**Background**

Builders of robot cells need a heavy pneumatic parallel gripper with two jaws that move together. They bolt it to a robot, fit their own fingers and sell the cell. Its mounting holes must suit their existing adapters and fingers. Every kilogram and millimetre counts against the robot's payload and reach.

**Goals**

- Travel of 30 mm a jaw, both jaws kept centred.
- Total closing force of 4,200 N at 6 bar, measured at the jaws.
- Workpieces of 21 kg held by friction (coefficient 0.1, safety factor 2).
- Opening or closing in 0.6 s.
- Signals for open, shut and gripping pressure, at 24 V through M8 plugs. 4 mm round magnetic switches must also fit.
- Works cost of at most EUR 1,200 at 600 a year.

**Constraints**

- Mass: 10 kg with fittings and switches.
- Size: 340 mm long with the jaws open, 120 mm from mounting face to finger face, body 130 mm wide, 180 mm over air fittings.
- Air: filtered, 2.5 to 8 bar, from an external 5/2 valve, through G1/8 ports. Tube is 6 mm for opening, 8 mm for closing. Hose-free feeds: two M5, 96 mm apart, 47 mm behind the centre of the mounting face.
- Adapter: four M12 on 160 x 80 mm, with 16 H7 centring sleeves on one diagonal. Alternatives: four M10 on 160 x 40 mm, M10 screws through from the finger side, or two M10 across the body, 160 mm apart and 39 mm under the mounting face.
- Fingers: two M12 a jaw, 44 mm apart, each with a 16 H7 sleeve, the inner one 59 mm from the centre when shut.
- Static pull on one jaw, away from the mounting face, midway between its finger screws: 7,000 N.
- Dry workshop, IP40.

# The design

**1. What the workpiece asks of the air**

Two jaws at 2,100 N each hold 4,200 × 0.1 / 2 = 210 N, which is 21 kg. The hardest cases are 8 bar, a 7,000 N pull on one open jaw, and one finger meeting the work before the other. The last puts the whole drive force through one side.

**2. One cylinder above the jaws**

A cylinder in line with each jaw needs 2,100 / 0.6 = 3,500 mm² even without friction, a 67 mm bore. With 5 mm walls above a 46 mm jaw channel, that stands 123 mm high, over the limit of 120. Four smaller cylinders would fit, but need four pistons and a separate link to centre the jaws. That works against the cost aim.

I use one upright piston that drives a wedge between the jaws. Pushed down, the wedge opens them; pulled up, it shuts them. Sharing one wedge keeps them centred.

**3. A slant of 47 degrees**

A piston stroke of 28 mm gives 28 × tan 47° = 30.0 mm a jaw. The height holds this stroke twice, once for the wedge and once for the piston. At 40 degrees the stroke is 35.8 mm and the gripper grows to about 123 mm, too high. At 55 degrees it is shorter, but the force at this piston area falls to about 2,900 N.

**4. An oval piston over the rod's guide**

The bore is 145 x 93 mm with round ends, 11,630 mm². A round bore of that area is 122 mm across, and with only 5 mm walls it passes the 130 mm width.

- Closing force at 6 bar: (11,630 − 707 for the rod) × 0.6 = 6,550 N, or 6,425 N after an estimated 125 N of seal drag.
- With friction of 0.1 (5.7°), the slides pass on 1 / tan(47° + 5.7°) = 0.762 of this and the guides take 0.1 / cos 15° = 0.104. The jaws get 6,425 × (0.762 − 0.104) = 4,230 N.

A flat piston under a flat cover would make the gripper about 114 mm high. That is allowed, but I prefer the reach. So the piston is a cup. Its hollow passes over an oval boss that carries the rod's bush, with the seal at its foot, and its crown enters a recess in the cover. The height is 107 mm.

The recess leaves a cover roof 5.3 mm thick, with an R3 root because it bends at every opening. Eight M5 screws share 11,630 × 0.8 = 9.3 kN at 8 bar, 1.2 kN each.

**5. A wedge that pulls as well as pushes**

Each end of the wedge is a slanted slide, 8 mm thick and 33 mm wide, on a 15.5 mm web. It runs in a T-slot in the jaw. Its outer face opens the jaw; its inner face pulls on two hooks.

The hooks bear least when open: two strips, 5.95 mm wide and about 15 mm long, carry 5.5 kN at 8 bar, about 30 MPa, and twice that when one jaw takes all the force. Greased, hardened and ground steel is my choice for that; the endurance run must show its wear.

The piston's hub sits in the rod's end under one M12 screw. At 60 N m it clamps with about 60 / (0.25 × 0.012) = 20 kN, against 8.7 kN of pull at 8 bar. If one finger meets first, the guide band and bush take an estimated 4.7 kN sideways at 6 bar, or 6.3 kN at 8 bar.

**6. Three ribs a flank**

Each jaw is 120 mm long with three ribs on each flank. Fully open, 104 mm stays in the housing. The 7,000 N pull then lies 28 mm outside the middle of that length: 7,000 / 104 × (1 + 6 × 28 / 104) = 176 N/mm. Over six flanks 6.7 mm deep, this is 4.4 MPa. A single rib a side would see three times that. Rolling guides would add bought parts and cost.

**7. Air and signals**

Both G1/8 ports are on the front, feeding 4 mm passages to the two ends of the bore. A 60 mm/s piston takes 0.47 s and draws about 0.7 l/s at pressure. Push-in elbows turn both tubes parallel to the front face. The pressure switch on the closing port reaches furthest forward.

No spring holds the grip, so a 21 kg workpiece would fall when the air fails. A pilot-operated check valve between the pressure switch's tee and the closing elbow therefore traps the air. A 4 mm pilot tube, teed off the opening tube, releases it; without that tube the jaws don't open. A button on the valve vents it by hand.

Two 4 mm inductive switches stand on the housing's shoulders and read steel cams in the jaws' backs. A spindle sets each cam from the jaw's outer end, with the switch live. Magnets in the piston serve the two slots for magnetic switches.

**8. Metal cut from the solid**

At 600 a year, a die-cast housing would have to repay its mould and still need its bore, grooves and faces machined. Milling from stock serves the cost aim. A steel housing would pass 10 kg, so housing, cover and piston are 7075-T6.

**Making**

- Housing: milled, six guide grooves broached, hard anodised 30 µm, bore polished. The cylinder is cut while the part sits on its finished guide, so the two are square.
- Cover: milled and hard anodised. Piston: milled in 7075-T6 and left bare, since it runs on its band.
- Wedge and jaws: 16MnCr5, milled soft, case-hardened, then ground where they slide. Their threads stay soft.
- Sheet cover: laser-cut 304 stainless, 1 mm. Brackets: milled acetal.
- Cams: turned steel. Slot stop: turned 6061-T6. Label: laser-cut PET film.
- Bought: bush, guide band, seals, magnets, screws, plugs, fittings and switches.

**Assembly and service**

1. Fit the rod seal, bush, rear plugs and purge plug.
2. Put cam, spindle and lock screw into each jaw; grease the jaws and slide them in from the ends.
3. With the jaws drawn out, enter the wedge from below, rod first. Push the jaws in to meet it, then push it home; it draws them shut.
4. Open the jaws. Fit the piston with its seals, band and magnets. Hold the wedge's flats with a fork and tighten the M12 screw with thread locker.
5. Fit the passage seals, the cover with its O-ring and two plugs, and the sheet cover.
6. Fit brackets and switches, set the cams and lock them.
7. Add slot stop, label and fittings, with the check valve screwed into its tee before the tee goes on; test for leaks, stroke and force.

The check valve keeps air under the piston when the supply is off, so vent it by hand before any work. The piston seals are reached by removing the cover, the sheet cover (so that the fork can hold the wedge) and the M12 screw. With the sheet cover off, grease reaches the jaws' slots when they are shut and the ribs' grooves when they are open. Hoses and leads belong to the cell and end at the fittings and plugs.

**Check against the brief**

- Travel: met, 30.0 mm a jaw, centred by the wedge.
- Closing force: to be tested. The calculated 4,230 N, greased, is less than 1 % over the target and rests on estimated friction. It leaves out the tilt of open jaws, which the wedge pulls at their inner ends: work this out over the travel; if the force falls short, a smaller slant can use the spare 13 mm of height.
- Workpiece: to be tested with the closing force; 21 kg needs 21 × 9.81 × 2 / 0.1 = 4,120 N.
- Time: to be tested; 0.47 s if both valves and the tubes pass the flow.
- Signals: met, with two inductive switches and a pressure switch, all 24 V with M8 plugs, and two 4.3 mm slots for 4 mm switches.
- Mass: met, 8.70 kg of 10 kg, including an estimate for fittings and switches.
- Size: met, 302 mm long when open (limit 340), 107 mm high (120), body 115 mm wide (130). The width over the fittings is 164 mm (180) at the pressure switch; the check valve reaches less far forward.
- Air supply: G1/8 ports, 6 and 8 mm tubes and M5 feeds 96 mm apart met; running at 2.5 bar and sealing at 8 bar to be tested.
- Adapter and finger patterns: met, with M12 on 160 x 80 mm, M10 on 160 x 40 mm, cross holes 39 mm under the face, and finger holes 44 mm apart, the inner one 59 mm from the centre. The cross holes meet the through-bolt holes, so only one of those fixings is used at a time.
- Static pull: 4.4 MPa on the ribs; the complete jaw and housing to be tested.
- IP40: not met yet. Each open jaw bares 6.5 mm of its cam slot, 8.2 mm wide, where a 1 mm wire gets in, so the slot needs a cover and then a test.
- Cost: not costed. One cylinder, plain guides and no moulds serve it, but quotes must show EUR 1,200 at 600 a year.

What stays open:

- When the supply fails, only the air behind the check valve holds the grip. Seals leak, so how long it holds a 21 kg workpiece must be measured before release. The hose-free feeds bypass this valve; if they are used, the adapter needs one of its own, or the workpiece falls.
- If the slides run dry and friction rises to 0.2, over a third of the force is lost. A 21 kg workpiece can then slip while the pressure switch still reports a grip, so an endurance run with the force measured must set a greasing interval before release. Long fingers tilt the jaws and also cost force, so a force curve over finger length must be measured.
- The stops have no cushions, so the cell must throttle the piston to 60 mm/s, and the finger mass that they bear must be worked out.
- The rod's root is the most stressed place, an estimated 445 MPa at 8 bar. One jaw taking all the force doubles it to 890 MPa, over the core's yield strength of about 600 MPa. The rod or its root radius must grow, and this case then needs a fatigue test.
- The cover's thin roof also needs one.

design.py (build123d, millimetres) builds the pieces and their assembly, and ends with product, the parts list, where each made piece names the folder of its shop programs. Its other words: bodies: what moves as one, the first standing still; joins: how the copies of a body hold; joints: a tree, each at 0 in the pose drawn; flexible: thin and springy; stops: copies that meet at the end of a range; loops: pins that close a linkage; cables: drawn only; order: each copy with the way it comes from, and how far; show: about six seconds of the product at work; stands: false if it is held, hung or bolted down; mounted: what a wall, door or bench holds; along: threaded on before the wire is fixed; in_place: wound, tied or threaded where it sits; yearly: how many are made in a year; spec: the ratings, loads, sizes and flows of such a product; aside: pushed off its place meanwhile; drives: what moves each axis; tools: tool points with their payload. Part 1 of 2:

FILE: design.py
"""Pneumatic two-jaw parallel gripper, 30 mm a jaw, rated 4,200 N at 6 bar.

It lies on its jaws with the mounting face up: x is the jaws' travel, and z rises from the finger pads.
An oval piston pushes a wedge hook down to open the jaws and pulls it up to shut them. Drawn shut.
"""

from math import cos, hypot, pi, radians, sin, sqrt, tan

from build123d import *


# Threads: major diameter, pitch, tap drill
M2, M3, M5, M10, M12 = (2, 0.4, 1.6), (3, 0.5, 2.5), (5, 0.8, 4.2), (10, 1.5, 8.5), (12, 1.75, 10.2)
M8_FINE = (8, 1, 7)
G18 = (9.73, 0.907, 8.8)  # ISO 228 G1/8
DRILL_POINT = 140
TIP = 0.76  # of its diameter, the flat end of a screw
MOUTH = 0.3  # chamfer at the mouth of a hole, and the break on an outer edge
SEAM_BREAK = 0.2  # the finer break along the covers' seams, at the counterbores and round the switch recess
EDGE = 0.4  # chamfer round the mounting face
LEAD_IN = 0.5  # chamfer where a rod, piston or spigot goes in
SEAL_LEAD, SEAL_LEAD_ANGLE = 0.6, 30  # the taper that an O-ring rides up
SEAL_LEAD_SLOPE = tan(radians(SEAL_LEAD_ANGLE))
BORE_LEAD_LENGTH, BORE_LEAD_ANGLE = 2.5, 20  # the taper that the quad ring rides up
BORE_LEAD = BORE_LEAD_LENGTH * tan(radians(BORE_LEAD_ANGLE))

# Housing, outside
LENGTH, WIDTH, HEIGHT = 270, 115, 107
FACE_Z = 2  # the finger pads stand this far out of the housing
SHOULDER_Z = 57
BLOCK_LENGTH = 186
CORNER_X, CORNER_Y = 16, 7.5  # upright bevels at the ends of the guide
BEVEL = 7.5  # along both edges of the jaw face

# Mounting face: M12 and M10 threads, and 16 H7 seats for the centring sleeves, which go in with the adapter
MOUNT_X, MOUNT_Y, SPARE_Y = 80, 40, 20
MOUNT_THREAD, SPARE_THREAD, SPARE_DRILL = 25, 20, 25  # depths
MOUNT_HOLES = [(sx * MOUNT_X, sy * MOUNT_Y) for sx, sy in ((-1, -1), (1, -1), (1, 1), (-1, 1))]
SLEEVE_HOLES = MOUNT_HOLES[::2]
SLEEVE_D, SLEEVE_DEPTH = 16, 4
SPARE_HOLES = [(sx * MOUNT_X, sy * SPARE_Y) for sx, sy in ((-1, -1), (1, -1), (1, 1), (-1, 1))]
BOLT_BORE_D, BOLT_BORE_Z = 17, 52  # counterbores for ISO 4762 M10 from the jaw side
SIDE_Z, SIDE_BORE_D = 68, 18  # side mounting, for ISO 4762 M10
SIDE_D, SIDE_BORE_DEPTH = 10.5, 30

# Cylinder cover
COVER_SEAT = 12
COVER_SUNK = 0.2  # the adapter bears on the housing's lands alone
COVER_Z, COVER_THICK = HEIGHT - COVER_SEAT, COVER_SEAT - COVER_SUNK
COVER_END = 69  # its straight ends
BULGE_X, BULGE_R, BULGE_BLEND = 27.5, 50, 20
SEAM = 0.25
NOTCH_WIDTH, NOTCH_DEPTH, NOTCH_R = 16, 8.5, 3.2
SCREWS_INNER, SCREWS_OUTER = (23, 51.5), (59, 41.5)
COVER_SCREWS = [(sx * x, sy * y) for sy in (-1, 1) for sx, (x, y) in
                ((-1, SCREWS_OUTER), (-1, SCREWS_INNER), (1, SCREWS_INNER), (1, SCREWS_OUTER))]
COVER_SCREW_LENGTH, COVER_THREAD, COVER_DRILL, COVER_HOLE_D = 16, 12, 15, 5.5
COVER_BORE_D, COVER_BORE_DEPTH = 9.5, 5.5

# Switch recess with two slots for 4 mm round magnetic switches
RECESS_WIDTH, RECESS_DEPTH, RECESS_Z, RECESS_R = 12.5, 4.5, 30, 3.2
RUN_OUT_LENGTH, RUN_OUT_DEPTH = 7, 8.5  # the pocket in which both slots end
SLOT_X, SLOT_Y, SLOT_D = 3.2, -51.5, 4.3
SLOT_MOUTH, SLOT_FLOOR_Y = 3, -50.5
SLOT_ROUND = 50  # the slots are undercut as far as a drill reaches
STOP_Z, STOP_LENGTH = 63, 7.5  # the stop that slides in the left slot
STOP_D, STOP_CHAMFER, STOP_SCREW_LENGTH = 4.2, 0.4, 4

# Air: ports A (-x, opens) and B (+x, shuts), hose-free feeds, purge port
PORT_X, PORT_Z, PASSAGE_Y = 48, 81, 47
PORT_THREAD, PASSAGE_D = 7.5, 4
PASSAGES = [(sx * PORT_X, sy * PASSAGE_Y) for sx in (-1, 1) for sy in (-1, 1)]
PORT_DRILL = WIDTH / 2 - PASSAGE_Y
FEED_THREAD, PLUG_LENGTH, PLUG_SUNK = 6.5, 5, 0.2
PURGE_Z, PURGE_SUNK = 26, 1.5
PURGE_THREAD = 8
FLOOR_PORT_D, COVER_PORT_D, PORT_HEIGHT = 18, 25, 2.5  # undercuts that join the passages to the bore
COVER_PORT_Z = 1.5  # over the cover's underside

# Drive
STROKE = 28  # of the piston
SLANT = 47  # of the wedge's slides, from the piston's axis
RATIO = tan(radians(SLANT))
JAW_STROKE = STROKE * RATIO
END_GAP = 0.5  # of piston and wedge, at each end of the stroke
BORE_LENGTH, BORE_WIDTH = 145, 93
BORE_R, BORE_X = BORE_WIDTH / 2, (BORE_LENGTH - BORE_WIDTH) / 2
BORE_FLOOR_Z = 50
BOSS_R, BOSS_Z = 28, 63  # the oval boss on the floor bridges the jaw channel, holds the rod's guide and stops the piston
ROD_BORE, ROD_PLAY, ROD_PASSAGE = 30, 0.04, 30.3  # the rod bears in its bush alone and passes clear of the housing
ROD_D = ROD_BORE - ROD_PLAY
ROD_LEAD_IN = 1.2  # at the passage's mouth; it also clears the ground radius at the rod's root
BUSH_D, BUSH_LENGTH, BUSH_SUNK = 34, 10, 0.2  # ISO 3547 wrapped bush in an H7 seat
BUSH_Z = BOSS_Z - BUSH_SUNK - BUSH_LENGTH

# Guide: three ribs on each flank of a jaw. Their flanks carry it, and their ground tips hold it sideways
CHANNEL_Z = 46
JAW_WIDTH, RIB_SPAN = 44, 60
RIB_COUNT, RIB_Z, RIB_PITCH, RIB_ROOT, RIB_ANGLE = 3, 20.5, 10, 7.3, 15
RIB_LEVELS = [RIB_Z + k * RIB_PITCH for k in range(RIB_COUNT)]
JAW_ROOT_R, TOOTH_RELIEF = 1.5, 1  # the jaw's inside corners, and the bevel on the housing's teeth that clears them
FLANK_PLAY, TIP_PLAY = 0.03, 0.04  # on each face, before the housing's coat takes up 0.015
CLEAR = 0.3  # on faces that don't bear

# Base jaw; its x runs out from the inner end
JAW_LENGTH, JAW_GAP = 120, 1  # the gap is to the middle, shut
JAW_HEIGHT = CHANNEL_Z - CLEAR
PAD_X, RIB_LEAD_IN = 42, 0.6
FINGER_X, FINGER_PITCH, FINGER_THREAD, FINGER_DRILL = 58, 44, 22, 28  # M12 with 16 mm sleeve seats
FINGER_HOLES = [(FINGER_X + k * FINGER_PITCH, 0) for k in range(2)]
ENTRY_X, ENTRY_Z = 10.5, 7.2  # a rebate under the inner end blunts the edges at which the slide enters
HOOK_END, HOOK_END_LENGTH, HOOK_END_R = 1.5, 10, 2.2  # a shallow pocket in the back blunts the hooks' other ends
SLOT_FLOOR_R = 0.5

# Sheet cover over the wedge
SHEET_LENGTH, SHEET_WIDTH, SHEET_THICK, SHEET_R = 2 * PAD_X, 68, 1, 5.5
SHEET_SCREWS = [(sx * 34, sy * 28) for sx, sy in ((-1, -1), (1, -1), (1, 1), (-1, 1))]
SHEET_SCREW_LENGTH, SHEET_THREAD, SHEET_DRILL, M3_CLEAR = 6, 6.5, 8.5, 3.4
SHEET_Z = FACE_Z + SHEET_THICK
STEP_Z = SHEET_Z + CLEAR  # the jaw's inner end runs above the sheet

# Wedge hook; its z rises from the tip. The head stays inside the jaw channel
WEDGE_LENGTH, WEDGE_WIDTH, WEB = 96, 33, 15.5
WEDGE_Z = SHEET_Z + END_GAP + STROKE
WEDGE_HEAD = CHANNEL_Z - END_GAP - WEDGE_Z
HOOK_GROOVE, SLIDE_THICK, SLIDE_PLAY = 8, 8, 0.04  # square to the slant
GROOVE_R, ROD_ROOT_R = 1, 2
SLIDE_LEAD_IN = JAW_ROOT_R  # the slide's face ends clear of the radius at the hook's root, where the grinding runs out
HOOK_CLEAR = 1.1  # the hooks' room over the cheeks
HOOK_X = 28  # where the slide's hook face meets the tip
CHEEK_X = HOOK_X - HOOK_GROOVE / cos(radians(SLANT))
SLIDE_X = HOOK_X + SLIDE_THICK / cos(radians(SLANT))
SLOT_HALF, NECK_HALF = WEDGE_WIDTH / 2 + CLEAR, WEB / 2 + GROOVE_R + CLEAR  # of the jaw's T-slot; the hooks end clear of the radius on the web
ROD_THREAD, ROD_DRILL, PISTON_SCREW_LENGTH = 28, 33, 35

# Piston; its z rises from the skirt.
# If one finger meets the work first, the wedge is pushed sideways with 4.7 kN at 6 bar. That force crosses the axis
# within 12 mm of the guide band at every stroke, so band and bush take it, at 13 and 17 MPa, and no metal rubs on a sealing face
PISTON_PLAY = 0.25  # a side
PISTON_HEIGHT, RIM_HEIGHT = 22.5, 11
PISTON_Z = BORE_FLOOR_Z + END_GAP + STROKE
BAND_WIDTH, BAND_THICK, BAND_GROOVE, BAND_Z, BAND_JOINT = 4, 1.55, 4.2, 3.3, 2  # ISO 10766 guide band
BAND_PLAY = 0.05  # a side
BAND_ROOT_R = BORE_R - BAND_PLAY - BAND_THICK
CROWN_R, CROWN_GAP = 42.5, 0.5  # the gap lets the air round and over the crown when the jaws are shut
HOLLOW_DEPTH = BOSS_Z + STROKE - PISTON_Z
HOLLOW_R, HUB_ROOT_R = BOSS_R + 1, 1
HUB_D, HUB_PLAY, HUB_LENGTH, PISTON_HOLE_D = 20, 0.03, 9, 12.5  # the hub is a spigot that goes into the rod's end
HUB_SEAT, HUB_SEAT_R = HUB_LENGTH + END_GAP, 0.5
SINK_D, SCREW_SUNK = 27.3, 0.2  # for ISO 10642 M12
MAGNET_D, MAGNET_THICK, MAGNET_X, MAGNET_Y, MAGNET_SEAT = 5, 3, 3.6, -41, (5.1, 5)  # in the skirt, with like poles along the stroke
ROD_TOP = PISTON_Z + HOLLOW_DEPTH - WEDGE_Z

# The cover's spigot, which stops the piston's rim close to the cover screws, and the recess in it
SPIGOT_LENGTH = COVER_Z - PISTON_Z - RIM_HEIGHT
SPIGOT_PLAY = 0.1  # a side
RECESS_BORE_R = CROWN_R + CROWN_GAP
COVER_RECESS = PISTON_Z + PISTON_HEIGHT + CROWN_GAP - COVER_Z
RECESS_ROOT_R = 3  # where the cover's roof bends at every stroke
CROWN_BEVEL = RECESS_ROOT_R - CROWN_GAP  # on the piston; it keeps the gap past that radius

# Seals: cord, width of the groove, depth of the groove from the face that it seals on
QUAD_CORD, QUAD_GROOVE, QUAD_DEPTH, QUAD_Z = 2.62, 3.1, 2.25, 8.1
ROD_CORD, ROD_GROOVE, ROD_DEPTH, ROD_SEAL_Z = 2.5, 3.2, 2.1, 49.6
SMALL_CORD, SMALL_GROOVE, SMALL_DEPTH = 1.5, 2.2, 1.15  # on the cover's spigot, on the hub and round the passages
COVER_SEAL_Z = -3.5  # under the bore's taper
HUB_RING_D, HUB_SEAL_Z = 17, HOLLOW_DEPTH - 6.6
PASSAGE_SEAT_D = 7.3

# Switch brackets: slit clamps, each with a sleeve down through the shoulder. The switch is pushed in until it stands on the sleeve's lip
BRACKET_LENGTH, BRACKET_WIDTH, BRACKET_HEIGHT, BRACKET_R = 17, 20, 17, 1.5
BRACKET_SCREW = (4.5, -5.5)
BRACKET_SCREW_LENGTH, BRACKET_BORE_D, BRACKET_BORE_DEPTH = 20, 6, 3.3
SWITCH_X, SWITCH_D, SWITCH_STEM = 103, 4, 34.5
SWITCH_PLUG_D, SWITCH_PLUG = 6.5, 5.5
SWITCH_SEAT_D, SWITCH_HOLE_D, SWITCH_SLEEVE_D, LIP_D, LIP_THICK = 4.05, 8, 7.9, 3, 0.5
SWITCH_SLEEVE = SHOULDER_Z - CHANNEL_Z
SWITCH_Z = CHANNEL_Z + LIP_THICK
SLIT, CLAMP_Y, CLAMP_Z, CLAMP_LENGTH = 1, 5.5, 10, 12
BRACKET_SWITCH_X = SWITCH_X - BLOCK_LENGTH / 2

# Switch cams: each is a nut on a spindle in a slot in the jaw's back, and is set from the jaw's outer end
CAM_D, CAM_CHAMFER, CAM_Z, SPINDLE_Z = 8, 0.5, 35.5, 39.5
SWITCH_GAP = 0.9  # over the cam; the switch's assured range is 1.2
CAM_HEIGHT = SWITCH_Z - SWITCH_GAP - CAM_Z
SPINDLE_LENGTH, SPINDLE_HOLE_D, SPINDLE_WALL, SPINDLE_SUNK = 50, 3.2, 2, 7.5
SPINDLE_X = JAW_LENGTH - SPINDLE_SUNK
CAM_SLOT_WIDTH, CAM_SLOT_LENGTH = 8.2, 49
CAM_SLOT_X = SPINDLE_X - SPINDLE_WALL - CAM_SLOT_LENGTH / 2
CAM_SCREW_LENGTH, CAM_SCREW_THREAD = 4, 6  # the hollow screw that clamps the spindle's head
CAM_OVERLAP = 1  # each switch comes on this far before its end of the stroke

# Type label
LABEL_X, LABEL_Z, LABEL_LENGTH, LABEL_HEIGHT, LABEL_THICK = -41.5, 26, 44, 12, 0.2

# Fittings. Their female threads are G1/8; their studs are ISO 7 R1/8, drawn without the taper
MALE_LENGTH, FEMALE_DEPTH, FITTING_BORE = 6, 9, 5.5
EXTENSION_D, EXTENSION_LENGTH = 13, 19
TEE_LENGTH, TEE_D, TEE_SLEEVE_D, TEE_SLEEVE, TEE_STANDOFF, TEE_TURN = 42, 10.5, 12, 10.5, 10, -3
ELBOW_D, ELBOW_SLEEVE_D, ELBOW_SLEEVE, ELBOW_LEG, ELBOW_STANDOFF, ELBOW_TURN = 11, 12.5, 10.5, 19.5, 11, 15
RUN_TEE_D, RUN_TEE_LENGTH, BRANCH_Z, BRANCH_LENGTH, BRANCH_D, BRANCH_SLEEVE, RUN_TEE_TURN = 14, 19.5, 11.5, 18.5, 13, 10, -2
PRESSURE_D, PRESSURE_LENGTH, PRESSURE_FLATS, PRESSURE_PLUG_D, PRESSURE_PLUG = 13, 17.5, 11, 8, 11.5
PRESSURE_COLLAR, PRESSURE_NECK, PRESSURE_NECK_D = 4.5, 4.5, 7.5
TAPER_PLUG_LENGTH = 8
# Check valve in the closing line, with a push-in for its pilot tube and a button that vents it by hand
CHECK_D, CHECK_LENGTH = 16, 34
PILOT_Z, PILOT_D, PILOT_REACH, PILOT_TUBE, PILOT_DEPTH = 14, 9, 17, 4, 12
VENT_D, VENT_REACH = 6, 10.5
# Push-in elbows: tube, hexagon, body, height of the tube's axis, reach, collar, thread that stays in view
PUSH_IN_6 = dict(tube=6, hexagon=11, body=12.5, height=14.5, reach=20.5, collar=10.5, shows=0.5)
PUSH_IN_8 = dict(tube=8, hexagon=13, body=13.5, height=21.5, reach=21, collar=13, shows=2.5)
PUSH_IN_HEX_HEIGHT, PUSH_IN_NECK, PUSH_IN_CORNER, PUSH_IN_COLLAR, PUSH_IN_BORE = 4.5, 2.5, 9, 4.5, 4.5
PUSH_IN_FLAT, PUSH_IN_LEG_R, PUSH_IN_PANEL, PUSH_IN_PANEL_DEPTH = 0.6, 4, 4, 0.3  # flats on the legs, and a sunk panel on each side of the corner

UP = (Align.CENTER, Align.CENTER, Align.MIN)
DOWN = (Align.CENTER, Align.CENTER, Align.MAX)
FRONT = Plane.XZ.offset(WIDTH / 2)
REAR = Plane((0, WIDTH / 2, 0), x_dir=(-1, 0, 0), z_dir=(0, 1, 0))


def underside(z):
    """A face that looks down, at that height."""
    return Plane((0, 0, z), x_dir=(1, 0, 0), z_dir=(0, 0, -1))


def turned(*outline):
    """The solid that an outline of (diameter, z) sweeps about z."""
    with BuildPart() as part:
        with BuildSketch(Plane.XZ):
            Polygon(*[(d / 2, z) for d, z in outline], align=None)
        revolve(axis=Axis.Z)
    return part.part


def hole(*steps, point=False, mouth=MOUTH):
    """A hole down from z = 0 in steps of (diameter, depth), with a chamfered mouth and, if blind, the drill's point."""
    outline, top = [(0, 0)] + [(steps[0][0] + 2 * mouth, 0)] * bool(mouth), mouth
    for d, depth in steps:
        outline += [(d, -top), (d, -depth)]
        top = depth
    tip = steps[-1][0] / 2 / tan(radians(DRILL_POINT / 2)) if point else 0
    return turned(*outline, (0, -top - tip))


def tapped(thread, depth, drill, seat=(), mouth=MOUTH):
    """A tapped hole, perhaps under a seat of (diameter, depth)."""
    return hole(*[seat] * bool(seat), (thread[0], depth), (thread[2], drill), point=True, mouth=mouth)


def oval(radius):
    """The bore's outline, or one parallel to it."""
    with BuildSketch() as sketch:
        SlotCenterToCenter(2 * BORE_X, 2 * radius)
    return sketch.sketch


def oval_groove(z, width, root):
    """The room of a groove round the piston or the cover's spigot, with its middle at z."""
    with BuildPart() as groove:
        with BuildSketch(Plane.XY.offset(z)):
            add(oval(BORE_R))
            add(oval(root), mode=Mode.SUBTRACT)
        extrude(amount=width / 2, both=True)
    return groove.part


def cover_outline(grow=0, width=WIDTH):
    """The cover from above: straight ends that bulge round the bore."""
    with BuildSketch() as sketch:
        Rectangle(2 * (COVER_END + grow), width)
        SlotCenterToCenter(2 * BULGE_X, 2 * (BULGE_R + grow))
        fillet([v for v in sketch.vertices() if 1 < abs(v.Y) < BULGE_R], BULGE_BLEND - grow)
    return sketch.sketch


def port_centre(x, y, d):
    """Centre of the round undercut of diameter d that reaches from the bore to the middle of the passage at x, y."""
    out = (abs(x) - BORE_X) * (1 if x > 0 else -1), y
    back = d / 2 / hypot(*out)
    return x - out[0] * back, y - out[1] * back


def rib_half(y, play=0):
    """Half the thickness of a rib at y from the middle, or of its groove, with play on each flank."""
    return RIB_ROOT / 2 - (y - JAW_WIDTH / 2) * tan(radians(RIB_ANGLE)) + play / cos(radians(RIB_ANGLE))


def guide_section(bottom, top, channel=False):
    """The corners (y, z) of a jaw's ribbed section, or of the channel round it."""
    clear, tip_play, play, relief = (CLEAR, TIP_PLAY, FLANK_PLAY, TOOTH_RELIEF) if channel else (0, 0, 0, 0)
    root, tip = JAW_WIDTH / 2 + clear, RIB_SPAN / 2 + tip_play
    rib = [(root, rib_half(root, play) + relief / 2)] * bool(relief) + [(y, rib_half(y, play)) for y in (root + relief, tip)]
    flank = [(root, bottom)]
    for z in RIB_LEVELS:
        flank += [(y, z - half) for y, half in rib] + [(y, z + half) for y, half in reversed(rib)]
    flank.append((root, top))
    return flank + [(-y, z) for y, z in reversed(flank)]


def slant_band(inner, outer, bottom, top):
    """The corners (x, z) of the band between two slants that pass through x = inner and x = outer at z = 0."""
    return [(x + z * RATIO, z) for x, z in ((inner, bottom), (outer, bottom), (outer, top), (inner, top))]


def jaw_slant(x, play):
    """Where the wedge's slant through x, moved out by play, passes z = 0 of the jaw."""
    return x + play / cos(radians(SLANT)) - JAW_GAP - WEDGE_Z * RATIO


def guide_outline():
    """The corners (x, y) of the housing's long lower part."""
    x, y = LENGTH / 2, WIDTH / 2
    end = [(x - CORNER_X, -y), (x, CORNER_Y - y), (x, y - CORNER_Y), (x - CORNER_X, y)]
    return end + [(-u, -v) for u, v in end]


def make_housing():
    with BuildPart() as housing:
        # Jaw guide and cylinder block
        with BuildSketch(Plane.XY.offset(FACE_Z)):
            Polygon(*guide_outline(), align=None)
        extrude(amount=SHOULDER_Z - FACE_Z)
        with Locations((0, 0, SHOULDER_Z)):
            Box(BLOCK_LENGTH, WIDTH, HEIGHT - SHOULDER_Z, align=UP)
        chamfer(housing.faces().sort_by(Axis.Z)[-1].edges(), EDGE)
        with BuildSketch(Plane.YZ):
            Polygon((WIDTH / 2 - BEVEL, FACE_Z), (WIDTH / 2, FACE_Z), (WIDTH / 2, FACE_Z + BEVEL), align=None)
            mirror(about=Plane.YZ)
        extrude(amount=LENGTH / 2, both=True, mode=Mode.SUBTRACT)

        # Jaw channel with its six grooves, and the sheet cover's recess
        with BuildSketch(Plane.YZ):
            Polygon(*guide_section(0, CHANNEL_Z, channel=True), align=None)
        extrude(amount=LENGTH / 2, both=True, mode=Mode.SUBTRACT)
        with BuildSketch(Plane.XY.offset(FACE_Z)):
            RectangleRounded(SHEET_LENGTH + 2 * SEAM, SHEET_WIDTH + 2 * SEAM, SHEET_R + SEAM)
        extrude(amount=SHEET_THICK, mode=Mode.SUBTRACT)
        with Locations(underside(SHEET_Z)), Locations(*SHEET_SCREWS):
            add(tapped(M3, SHEET_THREAD, SHEET_DRILL, mouth=0), mode=Mode.SUBTRACT)

        # Cover seat, oval bore, boss and rod guide
        seat = Plane.XY.offset(COVER_Z)
        extrude(seat * cover_outline(SEAM, WIDTH + 2), COVER_SEAT, mode=Mode.SUBTRACT)
        extrude(seat * oval(BORE_R), BORE_FLOOR_Z - COVER_Z, mode=Mode.SUBTRACT)
        seat_face = housing.faces().filter_by_position(Axis.Z, COVER_Z, COVER_Z).filter_by(Axis.Z)[0]
        chamfer(seat_face.inner_wires()[0].edges(), BORE_LEAD, BORE_LEAD_LENGTH, reference=seat_face)
        extrude(Plane.XY.offset(BORE_FLOOR_Z) * oval(BOSS_R), BOSS_Z - BORE_FLOOR_Z)
        with Locations(underside(CHANNEL_Z)):
            add(hole((ROD_PASSAGE, BOSS_Z - CHANNEL_Z), mouth=ROD_LEAD_IN), mode=Mode.SUBTRACT)
        with Locations((0, 0, BOSS_Z)):
            add(hole((BUSH_D, BOSS_Z - BUSH_Z), mouth=LEAD_IN), mode=Mode.SUBTRACT)
        with Locations((0, 0, ROD_SEAL_Z)):
            Cylinder(ROD_BORE / 2 + ROD_DEPTH, ROD_GROOVE, mode=Mode.SUBTRACT)
        with Locations(seat), Locations(*COVER_SCREWS):
            add(tapped(M5, COVER_THREAD, COVER_DRILL, mouth=0), mode=Mode.SUBTRACT)

        # Mounting face and side mounting
        for x, y in MOUNT_HOLES:
            sleeve = (SLEEVE_D, SLEEVE_DEPTH) if (x, y) in SLEEVE_HOLES else ()
            with Locations((x, y, HEIGHT)):
                add(tapped(M12, MOUNT_THREAD, HEIGHT - BOLT_BORE_Z, sleeve), mode=Mode.SUBTRACT)
        with Locations(underside(FACE_Z)), Locations(*MOUNT_HOLES):
            add(hole((BOLT_BORE_D, BOLT_BORE_Z - FACE_Z)), mode=Mode.SUBTRACT)
        with Locations(Plane.XY.offset(HEIGHT)), Locations(*SPARE_HOLES):
            add(tapped(M10, SPARE_THREAD, SPARE_DRILL), mode=Mode.SUBTRACT)
        with Locations(FRONT), Locations((-MOUNT_X, SIDE_Z), (MOUNT_X, SIDE_Z)):
            add(hole((SIDE_BORE_D, SIDE_BORE_DEPTH), (SIDE_D, WIDTH)), mode=Mode.SUBTRACT)
        with Locations(REAR), Locations((-MOUNT_X, SIDE_Z), (MOUNT_X, SIDE_Z)):  # sleeve seats
            add(hole((SLEEVE_D, SLEEVE_DEPTH)), mode=Mode.SUBTRACT)

        # Air: A rises into the cover, B falls to the bore's floor
        for x, y in PASSAGES:
            end = PORT_Z - PASSAGE_D if x < 0 else BORE_FLOOR_Z
            with Locations((x, y, COVER_Z)):
                add(hole((PASSAGE_SEAT_D, SMALL_DEPTH), (PASSAGE_D, COVER_Z - end), point=True, mouth=0), mode=Mode.SUBTRACT)
        with Locations(*[(*port_centre(x, y, FLOOR_PORT_D), BORE_FLOOR_Z) for x, y in PASSAGES if x > 0]):
            Cylinder(FLOOR_PORT_D / 2, PORT_HEIGHT, align=UP, mode=Mode.SUBTRACT)
        with Locations(FRONT), Locations((-PORT_X, PORT_Z), (PORT_X, PORT_Z)):
            add(tapped(G18, PORT_THREAD, PORT_DRILL), mode=Mode.SUBTRACT)
        with Locations(REAR), Locations((-PORT_X, PORT_Z), (PORT_X, PORT_Z)):  # hose-free feeds
            add(tapped(M5, FEED_THREAD, PORT_DRILL, mouth=0), mode=Mode.SUBTRACT)
        with Locations(FRONT), Locations((0, PURGE_Z)):
            add(tapped(M5, PURGE_THREAD, (WIDTH - JAW_WIDTH) / 2, mouth=0), mode=Mode.SUBTRACT)

        # Switch recess and its slots
        with BuildSketch(FRONT):
            with Locations((0, RECESS_Z)):
                RectangleRounded(RECESS_WIDTH, HEIGHT, RECESS_R, align=(Align.CENTER, Align.MIN))
        extrude(amount=-RECESS_DEPTH, mode=Mode.SUBTRACT)
        with BuildSketch(FRONT):
            with Locations(*[(x, RECESS_Z + RUN_OUT_LENGTH / 2 + HEIGHT / 2) for x in (-SLOT_X, SLOT_X)]):
                SlotCenterToCenter(HEIGHT, SLOT_MOUTH, rotation=90)
        extrude(amount=-(WIDTH / 2 + SLOT_FLOOR_Y), mode=Mode.SUBTRACT)
        with BuildSketch(FRONT):
            with Locations((0, RECESS_Z)):
                RectangleRounded(RECESS_WIDTH, RUN_OUT_LENGTH, RECESS_R, align=(Align.CENTER, Align.MIN))
        extrude(amount=-RUN_OUT_DEPTH, mode=Mode.SUBTRACT)
        with Locations((-SLOT_X, SLOT_Y, COVER_Z), (SLOT_X, SLOT_Y, COVER_Z)):
            add(hole((SLOT_D, SLOT_ROUND), point=True, mouth=0), mode=Mode.SUBTRACT)

        # Through the shoulders: the brackets' sleeves and screws
        for side in (-1, 1):
            with Locations((side * SWITCH_X, 0, SHOULDER_Z)):
                add(hole((SWITCH_HOLE_D, SWITCH_SLEEVE)), mode=Mode.SUBTRACT)
            with Locations((side * (BLOCK_LENGTH / 2 + BRACKET_SCREW[0]), side * BRACKET_SCREW[1], SHOULDER_Z)):
                Cylinder(M3[0] / 2, SHOULDER_Z - CHANNEL_Z, align=DOWN, mode=Mode.SUBTRACT)
    return housing.part


def make_cylinder_cover():
    """Its underside is z = 0."""
    with BuildPart() as cover:
        with BuildSketch():
            add(cover_outline())
            with Locations((0, -WIDTH / 2)):
                RectangleRounded(NOTCH_WIDTH, 2 * NOTCH_DEPTH, NOTCH_R, mode=Mode.SUBTRACT)
        extrude(amount=COVER_THICK)

        # Spigot with its seal groove, and the recess for the piston's crown
        extrude(oval(BORE_R - SPIGOT_PLAY), -SPIGOT_LENGTH)
        chamfer(cover.faces().sort_by(Axis.Z)[0].edges(), LEAD_IN)
        add(oval_groove(COVER_SEAL_Z, SMALL_GROOVE, BORE_R - SMALL_DEPTH), mode=Mode.SUBTRACT)
        extrude(Plane.XY.offset(-SPIGOT_LENGTH) * oval(RECESS_BORE_R), SPIGOT_LENGTH + COVER_RECESS, mode=Mode.SUBTRACT)
        fillet(cover.edges().filter_by_position(Axis.Z, COVER_RECESS, COVER_RECESS), RECESS_ROOT_R)

        with Locations(Plane.XY.offset(COVER_THICK)):
            with Locations(*COVER_SCREWS):
                add(hole((COVER_BORE_D, COVER_BORE_DEPTH), (COVER_HOLE_D, COVER_THICK), mouth=SEAM_BREAK), mode=Mode.SUBTRACT)
            with Locations(*[(x, y) for x, y in PASSAGES if y > 0]):  # hose-free feeds
                add(hole((M5[0], FEED_THREAD), (M5[2], COVER_THICK), mouth=0), mode=Mode.SUBTRACT)

        # Both passages of A open into the recess
        with Locations(underside(0)), Locations((-PORT_X, PASSAGE_Y)):
            add(hole((M5[2], COVER_PORT_Z + PORT_HEIGHT), point=True, mouth=0), mode=Mode.SUBTRACT)
        with Locations(*[(*port_centre(x, y, COVER_PORT_D), COVER_PORT_Z) for x, y in PASSAGES if x < 0]):
            Cylinder(COVER_PORT_D / 2, PORT_HEIGHT, align=UP, mode=Mode.SUBTRACT)
    return cover.part


def make_piston():
    with BuildPart() as piston:
        # Rim with the grooves of guide band and quad ring, and crown
        extrude(oval(BORE_R - PISTON_PLAY), RIM_HEIGHT)
        chamfer(piston.edges().filter_by(Axis.Z, reverse=True), LEAD_IN)
        add(oval_groove(BAND_Z, BAND_GROOVE, BAND_ROOT_R), mode=Mode.SUBTRACT)
        add(oval_groove(QUAD_Z, QUAD_GROOVE, BORE_R - QUAD_DEPTH), mode=Mode.SUBTRACT)
        extrude(oval(CROWN_R), PISTON_HEIGHT)
        chamfer(piston.faces().sort_by(Axis.Z)[-1].edges(), CROWN_BEVEL)

        # Hollow that passes over the boss and stops on it, and the hub with its seal groove
        extrude(oval(HOLLOW_R), HOLLOW_DEPTH, mode=Mode.SUBTRACT)
        hub, hub_end = HUB_D - HUB_PLAY, HOLLOW_DEPTH - HUB_LENGTH
        add(turned((0, hub_end), (hub - 2 * MOUTH, hub_end), (hub, hub_end + MOUTH), (hub, HOLLOW_DEPTH), (0, HOLLOW_DEPTH)))
        fillet(piston.edges().filter_by_position(Axis.Z, HOLLOW_DEPTH, HOLLOW_DEPTH).filter_by(Axis.Z, reverse=True), HUB_ROOT_R)
        with BuildSketch(Plane.XY.offset(HUB_SEAL_Z)):
            Circle(HUB_D / 2)
            Circle(HUB_D / 2 - SMALL_DEPTH, mode=Mode.SUBTRACT)
        extrude(amount=SMALL_GROOVE / 2, both=True, mode=Mode.SUBTRACT)
        with Locations((0, 0, PISTON_HEIGHT)):
            add(hole((PISTON_HOLE_D, PISTON_HEIGHT), mouth=(SINK_D - PISTON_HOLE_D) / 2), mode=Mode.SUBTRACT)

        with Locations(underside(0)), Locations((-MAGNET_X, -MAGNET_Y), (MAGNET_X, -MAGNET_Y)):
            add(hole(MAGNET_SEAT, mouth=0), mode=Mode.SUBTRACT)
    return piston.part


def wedge_outline():
    """The corners (x, z) of the wedge's head."""
    end = WEDGE_LENGTH / 2
    side = [(SLIDE_X, 0), (end, (end - SLIDE_X) / RATIO), (end, WEDGE_HEAD)]
    return side + [(-x, z) for x, z in reversed(side)]


def make_wedge_hook():
    with BuildPart() as wedge:
        # Head and rod; the radius between them runs out on the flanks
        with BuildSketch(Plane.XZ):
            Polygon(*wedge_outline(), align=None)
        extrude(amount=WEDGE_WIDTH, both=True)
        with Locations((0, 0, WEDGE_HEAD)):
            Cylinder(ROD_D / 2, ROD_TOP - WEDGE_HEAD, align=UP)
        fillet([e for e in wedge.edges().filter_by_position(Axis.Z, WEDGE_HEAD, WEDGE_HEAD) if e.is_closed], ROD_ROOT_R)
        Box(WEDGE_LENGTH, WEDGE_WIDTH, ROD_TOP, align=UP, mode=Mode.INTERSECT)

        # Four slanted grooves for the jaws' hooks leave a slide on a web at each end
        with BuildSketch(Plane.XZ.offset(WEB / 2)):
            Polygon(*slant_band(CHEEK_X, HOOK_X, 0, WEDGE_HEAD), align=None)
            mirror(about=Plane.YZ)
        grooves = extrude(amount=(WEDGE_WIDTH - WEB) / 2, dir=(0, -1, 0), mode=Mode.SUBTRACT)
        mirror(grooves, about=Plane.XZ, mode=Mode.SUBTRACT)
        fillet([e for e in wedge.edges() if abs(abs(e.center().Y) - WEB / 2) < 0.01 and abs((e % 0.5).Z) > 0.1], GROOVE_R)

        # Bevels round the slides' flanks lead them into the jaws and clear the radii there
        flanks = [f for f in wedge.faces().filter_by(Axis.Y) if abs(f.center().Y) > WEB / 2 + 1 and abs(f.center().X) > HOOK_X]
        chamfer([e for f in flanks for e in f.edges()], SLIDE_LEAD_IN)

        # Seat for the piston's hub, and the tapers that both seals ride up
        with Locations((0, 0, ROD_TOP)):
            add(tapped(M12, ROD_THREAD, ROD_DRILL, (HUB_D, HUB_SEAT), mouth=0), mode=Mode.SUBTRACT)
        fillet(wedge.edges().filter_by_position(Axis.Z, ROD_TOP - HUB_SEAT, ROD_TOP - HUB_SEAT).sort_by(SortBy.LENGTH)[-1], HUB_SEAT_R)
        for k, lead in enumerate((HUB_ROOT_R, SEAL_LEAD)):
            rod_end = wedge.faces().sort_by(Axis.Z)[-1]
            chamfer(rod_end.edges().sort_by(SortBy.RADIUS)[k], lead, lead / SEAL_LEAD_SLOPE, reference=rod_end)
    return wedge.part


def slot_levels():
    """How far the cheeks' room and the slot's floor lie from the hooks' working face, square to the slant and inward."""
    return HOOK_GROOVE - HOOK_CLEAR - SLIDE_PLAY, -SLIDE_THICK - 2 * SLIDE_PLAY


def hook_end_x():
    """The middle of the pocket that blunts the hooks at the jaw's back."""
    return jaw_slant(HOOK_X, -SLIDE_PLAY) + (JAW_HEIGHT - HOOK_END) * RATIO + HOOK_END_LENGTH / 2


def make_base_jaw():
    with BuildPart() as jaw:
        with BuildSketch(Plane.YZ) as section:
            Polygon(*guide_section(0, JAW_HEIGHT), align=None)
            fillet([v for v in section.vertices() if abs(v.X) < JAW_WIDTH / 2 + 1 and 1 < v.Y < JAW_HEIGHT - 1], JAW_ROOT_R)
        extrude(amount=JAW_LENGTH)
        chamfer([e for f in jaw.faces().filter_by(Axis.X) for e in f.edges() if abs(e.center().Y) > 1], RIB_LEAD_IN)
        with BuildSketch(Plane.XZ):
            RectangleRounded(2 * PAD_X, 2 * STEP_Z, JAW_ROOT_R)
            RectangleRounded(2 * ENTRY_X, 2 * ENTRY_Z, JAW_ROOT_R)
        extrude(amount=RIB_SPAN / 2, both=True, mode=Mode.SUBTRACT)

        # Slanted T-slot: room for the wedge's cheeks, the gap between the hooks, the slot for the slide; all its inside corners are round
        cheek, floor = slot_levels()
        slant = Plane((jaw_slant(HOOK_X, -SLIDE_PLAY), 0, 0), x_dir=(0, 1, 0), z_dir=(sin(radians(SLANT)), 0, cos(radians(SLANT))))
        half = [(SLOT_HALF, floor), (SLOT_HALF, 0), (NECK_HALF, 0), (NECK_HALF, cheek), (SLOT_HALF, cheek), (SLOT_HALF, JAW_HEIGHT)]
        with BuildSketch(slant) as slot:
            Polygon(*half, *[(-y, v) for y, v in reversed(half)], align=None)
            fillet([v for v in slot.vertices() if abs(v.X) > NECK_HALF + 1 and -1 < v.Y < cheek + 1], JAW_ROOT_R)
            fillet(slot.vertices().group_by(Axis.Y)[0], SLOT_FLOOR_R)
        extrude(amount=JAW_LENGTH, both=True, mode=Mode.SUBTRACT)
        with BuildSketch(Plane.XY.offset(JAW_HEIGHT)):
            with Locations((hook_end_x(), 0)):
                RectangleRounded(HOOK_END_LENGTH, 2 * (SLOT_HALF + CLEAR), HOOK_END_R)
        extrude(amount=-HOOK_END, mode=Mode.SUBTRACT)

        with Locations(underside(0)), Locations(*FINGER_HOLES):
            add(tapped(M12, FINGER_THREAD, FINGER_DRILL, (SLEEVE_D, SLEEVE_DEPTH)), mode=Mode.SUBTRACT)

        # Slot for the switch cam, and the seat of its spindle
        with BuildSketch(Plane.XY.offset(CAM_Z)):
            with Locations((CAM_SLOT_X, 0)):
                SlotOverall(CAM_SLOT_LENGTH, CAM_SLOT_WIDTH)
        extrude(amount=JAW_HEIGHT - CAM_Z, mode=Mode.SUBTRACT)
        fillet(jaw.edges().filter_by_position(Axis.Z, CAM_Z - 0.01, CAM_Z + 0.01).filter_by_position(Axis.Y, -CAM_D, CAM_D), SLOT_FLOOR_R)
        with Locations(Plane.YZ.offset(JAW_LENGTH)), Locations((0, SPINDLE_Z)):
            add(hole((M8_FINE[0], CAM_SCREW_THREAD), (M8_FINE[2], SPINDLE_SUNK), (SPINDLE_HOLE_D, SPINDLE_SUNK + 2 * SPINDLE_WALL)), mode=Mode.SUBTRACT)
    return jaw.part


def make_sheet_cover():
    with BuildPart() as sheet:
        with BuildSketch():
            RectangleRounded(SHEET_LENGTH, SHEET_WIDTH, SHEET_R)
            with Locations(*SHEET_SCREWS):
                Circle(M3_CLEAR / 2, mode=Mode.SUBTRACT)
        extrude(amount=SHEET_THICK)
    return sheet.part


def make_switch_bracket():
    """Its back, x = 0, lies against the cylinder block, and its foot is z = 0."""
    with BuildPart() as bracket:
        with BuildSketch():
            RectangleRounded(BRACKET_LENGTH, BRACKET_WIDTH, BRACKET_R, align=(Align.MIN, Align.CENTER))
        extrude(amount=BRACKET_HEIGHT)
        with Locations((BRACKET_SWITCH_X, 0)):
            Cylinder(SWITCH_SLEEVE_D / 2, SWITCH_SLEEVE, align=DOWN)
        chamfer(bracket.faces().sort_by(Axis.Z)[0].edges(), MOUTH)

        through = BRACKET_HEIGHT + SWITCH_SLEEVE
        with Locations(Plane.XY.offset(BRACKET_HEIGHT)):
            with Locations((BRACKET_SWITCH_X, 0)):
                add(hole((SWITCH_SEAT_D, through - LIP_THICK), (LIP_D, through)), mode=Mode.SUBTRACT)
                Box(SLIT, BRACKET_WIDTH, through, align=(Align.CENTER, Align.MIN, Align.MAX), mode=Mode.SUBTRACT)
            with Locations(BRACKET_SCREW):
                add(hole((BRACKET_BORE_D, BRACKET_BORE_DEPTH), (M3_CLEAR, BRACKET_HEIGHT), mouth=0), mode=Mode.SUBTRACT)
        with Locations(Plane.YZ.offset(BRACKET_LENGTH)), Locations((CLAMP_Y, CLAMP_Z)):
            add(hole((BRACKET_BORE_D, BRACKET_BORE_DEPTH), (M3_CLEAR, BRACKET_LENGTH - BRACKET_SWITCH_X), (M3[0], BRACKET_LENGTH), mouth=0), mode=Mode.SUBTRACT)
    return bracket.part


def make_switch_cam():
    """It stands on z = 0, and the switch reads its top; the spindle runs through it along x."""
    with BuildPart() as cam:
        Cylinder(CAM_D / 2, CAM_HEIGHT, align=UP)
        chamfer(cam.edges().filter_by(GeomType.CIRCLE), CAM_CHAMFER)
        with Locations((0, 0, SPINDLE_Z - CAM_Z)):
            Cylinder(M3[0] / 2, CAM_SLOT_WIDTH, rotation=(0, 90, 0), mode=Mode.SUBTRACT)
    return cam.part


def make_slot_stop():
    """Its axis is z; its set screw goes in from +x."""
    with BuildPart() as stop:
        Cylinder(STOP_D / 2, STOP_LENGTH)
        chamfer(stop.edges().filter_by(GeomType.CIRCLE), STOP_CHAMFER)
        Cylinder(M2[0] / 2, SLOT_D, rotation=(0, 90, 0), mode=Mode.SUBTRACT)
    return stop.part


def make_type_label():
    with BuildPart() as label:
        with BuildSketch():
            SlotOverall(LABEL_LENGTH, LABEL_HEIGHT)
        extrude(amount=LABEL_THICK)
    return label.part


# Bought parts


def screw(outline, key, top, depth):
    """A screw of that outline, with a hexagon socket sunk from z = top."""
    with BuildPart() as part:
        add(turned(*outline))
        with BuildSketch(Plane.XY.offset(top)):
            RegularPolygon(key / 2, 6, major_radius=False)
        extrude(amount=-depth, mode=Mode.SUBTRACT)
    return part.part


def shank(d, length, top=0):
    return [(0, -length), (TIP * d, -length), (d, 0.12 * d - length), (d, top)]


def cap_screw(d, length, head, key):
    return screw(shank(d, length) + [(head, 0), (head, 0.9 * d), (0.9 * head, d), (0, d)], key, d, 0.55 * d)


def set_screw(d, length, key):
    return screw(shank(d, length) + [(0, 0)], key, 0, 0.4 * length)


def make_cover_screw():
    return cap_screw(M5[0], COVER_SCREW_LENGTH, head=8.5, key=4)


def make_bracket_screw():
    return cap_screw(M3[0], BRACKET_SCREW_LENGTH, head=5.5, key=2.5)


def make_piston_screw(head=26.9):
    return screw(shank(M12[0], PISTON_SCREW_LENGTH, (M12[0] - head) / 2) + [(head, 0), (0, 0)], 8, 0, 5.3)


def make_sheet_screw(head=5.7, height=1.65):
    dome = [(head, 0), (head, 0.25), (5.2, 0.66), (4, 1.3), (2.6, height), (0, height)]
    return screw(shank(M3[0], SHEET_SCREW_LENGTH) + dome, 2, height, 1.1)


def make_port_plug():
    return set_screw(M5[0], PLUG_LENGTH, key=2.5)


def make_cam_spindle():
    return cap_screw(M3[0], SPINDLE_LENGTH, head=5.5, key=2.5)


def make_cam_screw():
    """Its socket goes right through, so that the spindle's smaller key passes it."""
    return screw(shank(M8_FINE[0], CAM_SCREW_LENGTH) + [(0, 0)], 4, 0, CAM_SCREW_LENGTH)


def make_clamp_screw():
    return cap_screw(M3[0], CLAMP_LENGTH, head=5.5, key=2.5)


def make_stop_screw():
    return set_screw(M2[0], STOP_SCREW_LENGTH, key=0.9)


def make_tee_plug():
    return set_screw(G18[0], TAPER_PLUG_LENGTH, key=5)


def make_magnet():
    with BuildPart() as magnet:
        Cylinder(MAGNET_D / 2, MAGNET_THICK, align=UP)
        chamfer(magnet.edges().filter_by(GeomType.CIRCLE), 0.15)
    return magnet.part


def make_rod_bush(lead=1, joint=0.35):
    """Its joint lies toward -y, out of the loaded sides."""
    tip = BUSH_D - 2 * lead * tan(radians(20))
    with BuildPart() as bush:
        add(turned((ROD_BORE + 2 * MOUTH, 0), (tip, 0), (BUSH_D, lead), (BUSH_D, BUSH_LENGTH - lead), (tip, BUSH_LENGTH),
                   (ROD_BORE + 2 * MOUTH, BUSH_LENGTH), (ROD_BORE, BUSH_LENGTH - MOUTH), (ROD_BORE, MOUTH)))
        Box(joint, BUSH_D, BUSH_LENGTH, align=(Align.CENTER, Align.MAX, Align.MIN), mode=Mode.SUBTRACT)
    return bush.part


def make_guide_band():
    """Its open joint lets the air through to the quad ring."""
    with BuildPart() as band:
        with BuildSketch():
            add(oval(BAND_ROOT_R + BAND_THICK))
            add(oval(BAND_ROOT_R), mode=Mode.SUBTRACT)
            Rectangle(BAND_JOINT, BORE_WIDTH, align=(Align.CENTER, Align.MIN), mode=Mode.SUBTRACT)
        extrude(amount=BAND_WIDTH / 2, both=True)
    return band.part


def o_ring(bore, cord):
    with BuildPart() as ring:
        Torus((bore + cord) / 2, cord / 2)
    return ring.part


def oval_ring(radius, section):
    """A ring of that section, stretched round an oval whose middle line has that radius."""
    with BuildPart() as ring:
        sweep(Plane((0, radius, 0), x_dir=(0, 1, 0), z_dir=(1, 0, 0)) * section, oval(radius).wire())
    return ring.part


def make_piston_seal():
    with BuildSketch() as quad:
        RectangleRounded(QUAD_CORD, QUAD_CORD, 0.2 * QUAD_CORD)
        with PolarLocations(0.85 * QUAD_CORD, 4):
            Circle(0.43 * QUAD_CORD, mode=Mode.SUBTRACT)
    return oval_ring(BORE_R - QUAD_DEPTH / 2, quad.sketch)


def make_cover_seal():
    with BuildSketch() as cord:
        Circle(SMALL_CORD / 2)
    return oval_ring(BORE_R - SMALL_DEPTH / 2, cord.sketch)


def make_rod_seal():
    return o_ring(ROD_BORE, ROD_CORD)


def make_hub_seal():
    return o_ring(HUB_RING_D, SMALL_CORD)


def make_passage_seal():
    return o_ring(PASSAGE_D, SMALL_CORD)


def m8_plug(d, height):
    """The cup of a three-pin M8 plug (IEC 61076-2-104), standing on z = 0."""
    cup = 4.5
    with BuildPart() as plug:
        Cylinder(d / 2, height, align=UP)
        chamfer(plug.faces().sort_by(Axis.Z)[-1].edges(), 0.2)
        with Locations((0, 0, height - cup)):
            Cylinder(d / 2 - 0.7, cup, align=UP, mode=Mode.SUBTRACT)
            with PolarLocations(1.7, 3, start_angle=0, angular_range=270):
                Cylinder(0.5, cup - 1, align=UP)
    return plug.part


def make_inductive_switch():
    """Its sensing face is z = 0."""
    cone = SWITCH_STEM - 2
    with BuildPart() as switch:
        add(turned((0, 0), (SWITCH_D, 0), (SWITCH_D, cone), (SWITCH_PLUG_D, SWITCH_STEM), (0, SWITCH_STEM)))
        with Locations((0, 0, SWITCH_STEM)):
            add(m8_plug(SWITCH_PLUG_D, SWITCH_PLUG))
    return switch.part


def male_end(top, length=MALE_LENGTH):
    """A G1/8 stud that hangs from z = top."""
    d, tip = G18[0], top - length
    return turned((0, tip), (d - 1, tip), (d, tip + 0.5), (d, top), (0, top))


def sleeve(d, bottom, top):
    """A round length of a fitting, with broken edges."""
    return turned((0, bottom), (d - 1, bottom), (d, bottom + 0.5), (d, top - 0.5), (d - 1, top), (0, top))


def female_end():
    return hole((G18[0], FEMALE_DEPTH), mouth=0)


def make_extension():
    with BuildPart() as extension:
        add(sleeve(EXTENSION_D, 0, EXTENSION_LENGTH))
        add(male_end(0))
        with Locations((0, 0, EXTENSION_LENGTH)):
            add(female_end(), mode=Mode.SUBTRACT)
        Cylinder(FITTING_BORE / 2, 2 * EXTENSION_LENGTH, mode=Mode.SUBTRACT)
    return extension.part


def make_branch_tee():
    """The run lies along x; the male branch points down."""
    with BuildPart() as tee:
        Cylinder(TEE_D / 2, TEE_LENGTH - 2, rotation=(0, 90, 0))
        with Locations((0, 0, -1.5)):
            Box(TEE_D, TEE_D + 0.4, 7)  # spanner flats
        add(male_end(-2, TEE_STANDOFF + MALE_LENGTH - 2))
        for end in (Plane.YZ, Plane.ZY):
            with Locations(end.offset(TEE_LENGTH / 2)):
                add(sleeve(TEE_SLEEVE_D, -TEE_SLEEVE, 0))
                add(female_end(), mode=Mode.SUBTRACT)
        Cylinder(FITTING_BORE / 2, TEE_LENGTH, rotation=(0, 90, 0), mode=Mode.SUBTRACT)
        Cylinder(FITTING_BORE / 2 - 0.25, TEE_LENGTH, align=DOWN, mode=Mode.SUBTRACT)
    return tee.part


def make_elbow():
    """The male leg points down, the female leg along +x."""
    with BuildPart() as elbow:
        Box(ELBOW_D + 0.4, ELBOW_D + 0.4, ELBOW_D + 0.4)
        fillet(elbow.edges(), 3)
        add(male_end(-2, ELBOW_STANDOFF + MALE_LENGTH - 2))
        with Locations(Plane.YZ):
            Cylinder(ELBOW_D / 2, ELBOW_LEG - 1, align=UP)
        with Locations(Plane.YZ.offset(ELBOW_LEG)):
            add(sleeve(ELBOW_SLEEVE_D, -ELBOW_SLEEVE, 0))
            add(female_end(), mode=Mode.SUBTRACT)
            Cylinder(FITTING_BORE / 2, ELBOW_LEG + FITTING_BORE / 2, align=DOWN, mode=Mode.SUBTRACT)
        Cylinder(FITTING_BORE / 2 - 0.25, ELBOW_LEG, align=DOWN, mode=Mode.SUBTRACT)
    return elbow.part


def make_run_tee():
    """The run stands on z = 0, male end down; the branch points along +x."""
    with BuildPart() as tee:
        add(sleeve(RUN_TEE_D, 0, RUN_TEE_LENGTH))
        add(male_end(0))
        with Locations(Plane((BRANCH_LENGTH, 0, BRANCH_Z), x_dir=(0, 1, 0), z_dir=(1, 0, 0))):
            Cylinder(BRANCH_D / 2 - 0.5, BRANCH_LENGTH, align=DOWN)
            add(sleeve(BRANCH_D, -BRANCH_SLEEVE, 0))
            add(female_end(), mode=Mode.SUBTRACT)
            Cylinder(FITTING_BORE / 2 - 0.25, BRANCH_LENGTH, align=DOWN, mode=Mode.SUBTRACT)
        with Locations((0, 0, RUN_TEE_LENGTH)):
            add(female_end(), mode=Mode.SUBTRACT)
        Cylinder(FITTING_BORE / 2, 2 * RUN_TEE_LENGTH, mode=Mode.SUBTRACT)
    return tee.part


def make_check_valve():
    """It stands on z = 0, male end down, and its passage is drawn open. The pilot tube goes in from +x; the hand vent points along +y."""
    with BuildPart() as valve:
        add(sleeve(CHECK_D, 0, CHECK_LENGTH))
        add(male_end(0))
        with Locations(Plane((0, 0, PILOT_Z), x_dir=(1, 0, 0), z_dir=(0, 1, 0))):
            add(sleeve(VENT_D, 0, VENT_REACH))
        with Locations(Plane((PILOT_REACH, 0, PILOT_Z), x_dir=(0, 1, 0), z_dir=(1, 0, 0))):
            add(sleeve(PILOT_D, -PILOT_REACH, 0))
            add(hole((PILOT_TUBE, PILOT_DEPTH)), mode=Mode.SUBTRACT)
        with Locations((0, 0, CHECK_LENGTH)):
            add(female_end(), mode=Mode.SUBTRACT)
        Cylinder(FITTING_BORE / 2, 2 * CHECK_LENGTH, mode=Mode.SUBTRACT)
    return valve.part


def make_pressure_switch():
    with BuildPart() as switch:
        add(sleeve(PRESSURE_D, 0, PRESSURE_LENGTH))
        with Locations((0, -PRESSURE_FLATS, 1.5), (0, PRESSURE_FLATS, 1.5)):
            Box(PRESSURE_D, PRESSURE_FLATS, 4.5, align=UP, mode=Mode.SUBTRACT)
        add(male_end(0, MALE_LENGTH - 1))
        with Locations((0, 0, PRESSURE_LENGTH)):
            add(m8_plug(PRESSURE_PLUG_D, PRESSURE_PLUG))
        with BuildSketch(Plane.XY.offset(PRESSURE_LENGTH + PRESSURE_COLLAR)):
            Circle(PRESSURE_D / 2)
            Circle(PRESSURE_NECK_D / 2, mode=Mode.SUBTRACT)
        extrude(amount=PRESSURE_NECK, mode=Mode.SUBTRACT)
    return switch.part

def make_push_in_stud(hexagon, shows, **_):
    """The threaded part of a push-in elbow; the port's face is z = 0."""
    top = shows + PUSH_IN_HEX_HEIGHT
    with BuildPart() as stud:
        with BuildSketch(Plane.XY.offset(shows)):
            RegularPolygon(hexagon / 2, 6, major_radius=False)
        extrude(amount=PUSH_IN_HEX_HEIGHT)
        add(sleeve(1.13 * hexagon, shows, top), mode=Mode.INTERSECT)
        add(male_end(shows, MALE_LENGTH + shows))
        add(sleeve(hexagon - 0.4, top - 1, top + PUSH_IN_NECK))
        Cylinder(PUSH_IN_BORE / 2, 4 * top, mode=Mode.SUBTRACT)
    return stud.part


def push_in_leg(body, bottom, top):
    """A leg of a push-in elbow: square, with well rounded corners and broken edges."""
    with BuildPart() as leg:
        with BuildSketch(Plane.XY.offset(bottom)):
            RectangleRounded(body - 2 * PUSH_IN_FLAT, body - 2 * PUSH_IN_FLAT, PUSH_IN_LEG_R)
        extrude(amount=top - bottom)
        chamfer(leg.edges().filter_by(Axis.Z, reverse=True), MOUTH)
    return leg.part


def make_push_in_body(tube, body, height, reach, shows, **_):
    """Its swivelling body; the tube goes in from +x."""
    foot, corner = shows + PUSH_IN_HEX_HEIGHT + PUSH_IN_NECK, shows + height
    end, start = reach - PUSH_IN_COLLAR, PUSH_IN_CORNER / 2 - 2
    with BuildPart() as part:
        with Locations((0, 0, corner)):
            Box(PUSH_IN_CORNER, PUSH_IN_CORNER, PUSH_IN_CORNER)
        fillet(part.edges(), 1.5)
        with Locations(*[(0, side * PUSH_IN_CORNER / 2, corner) for side in (-1, 1)]):
            Box(PUSH_IN_PANEL, 2 * PUSH_IN_PANEL_DEPTH, PUSH_IN_PANEL, mode=Mode.SUBTRACT)
        add(push_in_leg(body - 0.2, foot, corner - start))
        with Locations(Plane((0, 0, corner), x_dir=(0, 1, 0), z_dir=(1, 0, 0))):
            add(push_in_leg(body, start, end - 1.8))
            add(sleeve(body - 0.6, end - 2.5, end))
            with Locations((0, 0, end)):
                add(hole((tube + 2, 4), (tube + 3, 5), (tube, end - start - 1), (PUSH_IN_BORE + 0.5, end + PUSH_IN_BORE / 2 + 0.3), mouth=0), mode=Mode.SUBTRACT)
        Cylinder(PUSH_IN_BORE / 2, corner, align=UP, mode=Mode.SUBTRACT)
    return part.part


def make_push_in_collar(tube, height, reach, collar, shows, **_):
    """Its release collar, kept in the body by a lip."""
    root, rim = reach - PUSH_IN_COLLAR - 5, reach - PUSH_IN_COLLAR + 0.7
    with BuildPart() as part:
        with Locations(Plane((0, 0, shows + height), x_dir=(0, 1, 0), z_dir=(1, 0, 0))):
            add(turned((tube, root), (tube + 3, root), (tube + 3, root + 1), (tube + 2, root + 1), (tube + 2, rim), (collar - 0.6, rim), (collar, rim + 0.4), (collar, reach - 1.6),
                       (collar - 2, reach), (tube + 1.4, reach), (tube, reach - 1.2)))
    return part.part


# Places
PORT_A, PORT_B = (FRONT.location * Pos(side * PORT_X, PORT_Z) for side in (-1, 1))
TEE_AT = PORT_A * Location((0, 0, EXTENSION_LENGTH + TEE_STANDOFF), (0, 0, TEE_TURN))
TEE_PLUG_AT = TEE_AT * Plane.YZ.offset(TEE_LENGTH / 2).location
ELBOW_AT = TEE_AT * Plane((-TEE_LENGTH / 2 - ELBOW_STANDOFF, 0, 0), x_dir=(0, -cos(radians(ELBOW_TURN)), sin(radians(ELBOW_TURN))), z_dir=(-1, 0, 0)).location
PUSH_IN_A_AT = ELBOW_AT * Plane((ELBOW_LEG, 0, 0), x_dir=(0, 0, -1), z_dir=(1, 0, 0)).location
RUN_TEE_AT = PORT_B * Rot(0, 0, RUN_TEE_TURN)
CHECK_VALVE_AT = RUN_TEE_AT * Plane((BRANCH_LENGTH, 0, BRANCH_Z), x_dir=(0, 1, 0), z_dir=(1, 0, 0)).location
PUSH_IN_B_AT = CHECK_VALVE_AT * Pos(0, 0, CHECK_LENGTH)
SIDES = [Rot(0, 0, 0), Rot(0, 0, 180)]  # right, left
BRACKETS_AT = [side * Pos(BLOCK_LENGTH / 2, 0, SHOULDER_Z) for side in SIDES]
SPINDLES_AT = [side * Location((JAW_GAP + SPINDLE_X, 0, SPINDLE_Z), (0, 90, 0)) for side in SIDES]
# The right cam's edge has just passed its switch when the jaws are shut, the left one's when they are open
CAM_REACH = CAM_D / 2 - CAM_OVERLAP
CAMS_AT = [side * Pos(x, 0, CAM_Z) for side, x in zip(SIDES, (SWITCH_X + CAM_REACH, SWITCH_X - JAW_STROKE - CAM_REACH))]
STOP_AT = Location((-SLOT_X, SLOT_Y, STOP_Z), (0, 0, -90))


def jack_screw_at(thread, length, groove):
    """A set screw along x whose tip bears on the floor of a round groove, and so jacks its nut against the groove's lips."""
    floor = sqrt(groove**2 - (TIP * thread[0]) ** 2) / 2
    return Location((length - floor, 0, 0), (0, 90, 0))


if __name__ == "__main__":
    base_jaw, bracket, cam, switch = make_base_jaw(), make_switch_bracket(), make_switch_cam(), make_inductive_switch()
    cover_screw, sheet_screw, bracket_screw = make_cover_screw(), make_sheet_screw(), make_bracket_screw()
    port_plug, cam_screw, clamp_screw = make_port_plug(), make_cam_screw(), make_clamp_screw()
    magnet, passage_seal, spindle = make_magnet(), make_passage_seal(), make_cam_spindle()
    assembly = Compound(children=[
        Location((0, 0, 0)) * make_housing(),  # Housing-1
        Location((0, 0, COVER_Z)) * make_cylinder_cover(),  # Cylinder cover-1
        Location((0, 0, PISTON_Z)) * make_piston(),  # Piston-1
        Location((0, 0, WEDGE_Z)) * make_wedge_hook(),  # Wedge hook-1
        *[side * Pos(JAW_GAP, 0, 0) * base_jaw for side in SIDES],  # Base jaw
        Location((0, 0, FACE_Z)) * make_sheet_cover(),  # Sheet cover-1
        *[place * bracket for place in BRACKETS_AT],  # Switch bracket
        *[place * cam for place in CAMS_AT],  # Switch cam
        STOP_AT * Pos((SLOT_D - STOP_D) / 2, 0, 0) * make_slot_stop(),  # Slot stop-1
        FRONT.location * Pos(LABEL_X, LABEL_Z) * make_type_label(),  # Type label-1
        Location((0, 0, BUSH_Z)) * make_rod_bush(),  # Rod bush-1
        Location((0, 0, PISTON_Z + BAND_Z)) * make_guide_band(),  # Guide band-1
        Location((0, 0, PISTON_Z + QUAD_Z)) * make_piston_seal(),  # Piston seal-1
        Location((0, 0, COVER_Z + COVER_SEAL_Z)) * make_cover_seal(),  # Cover seal-1
        Location((0, 0, ROD_SEAL_Z)) * make_rod_seal(),  # Rod seal-1
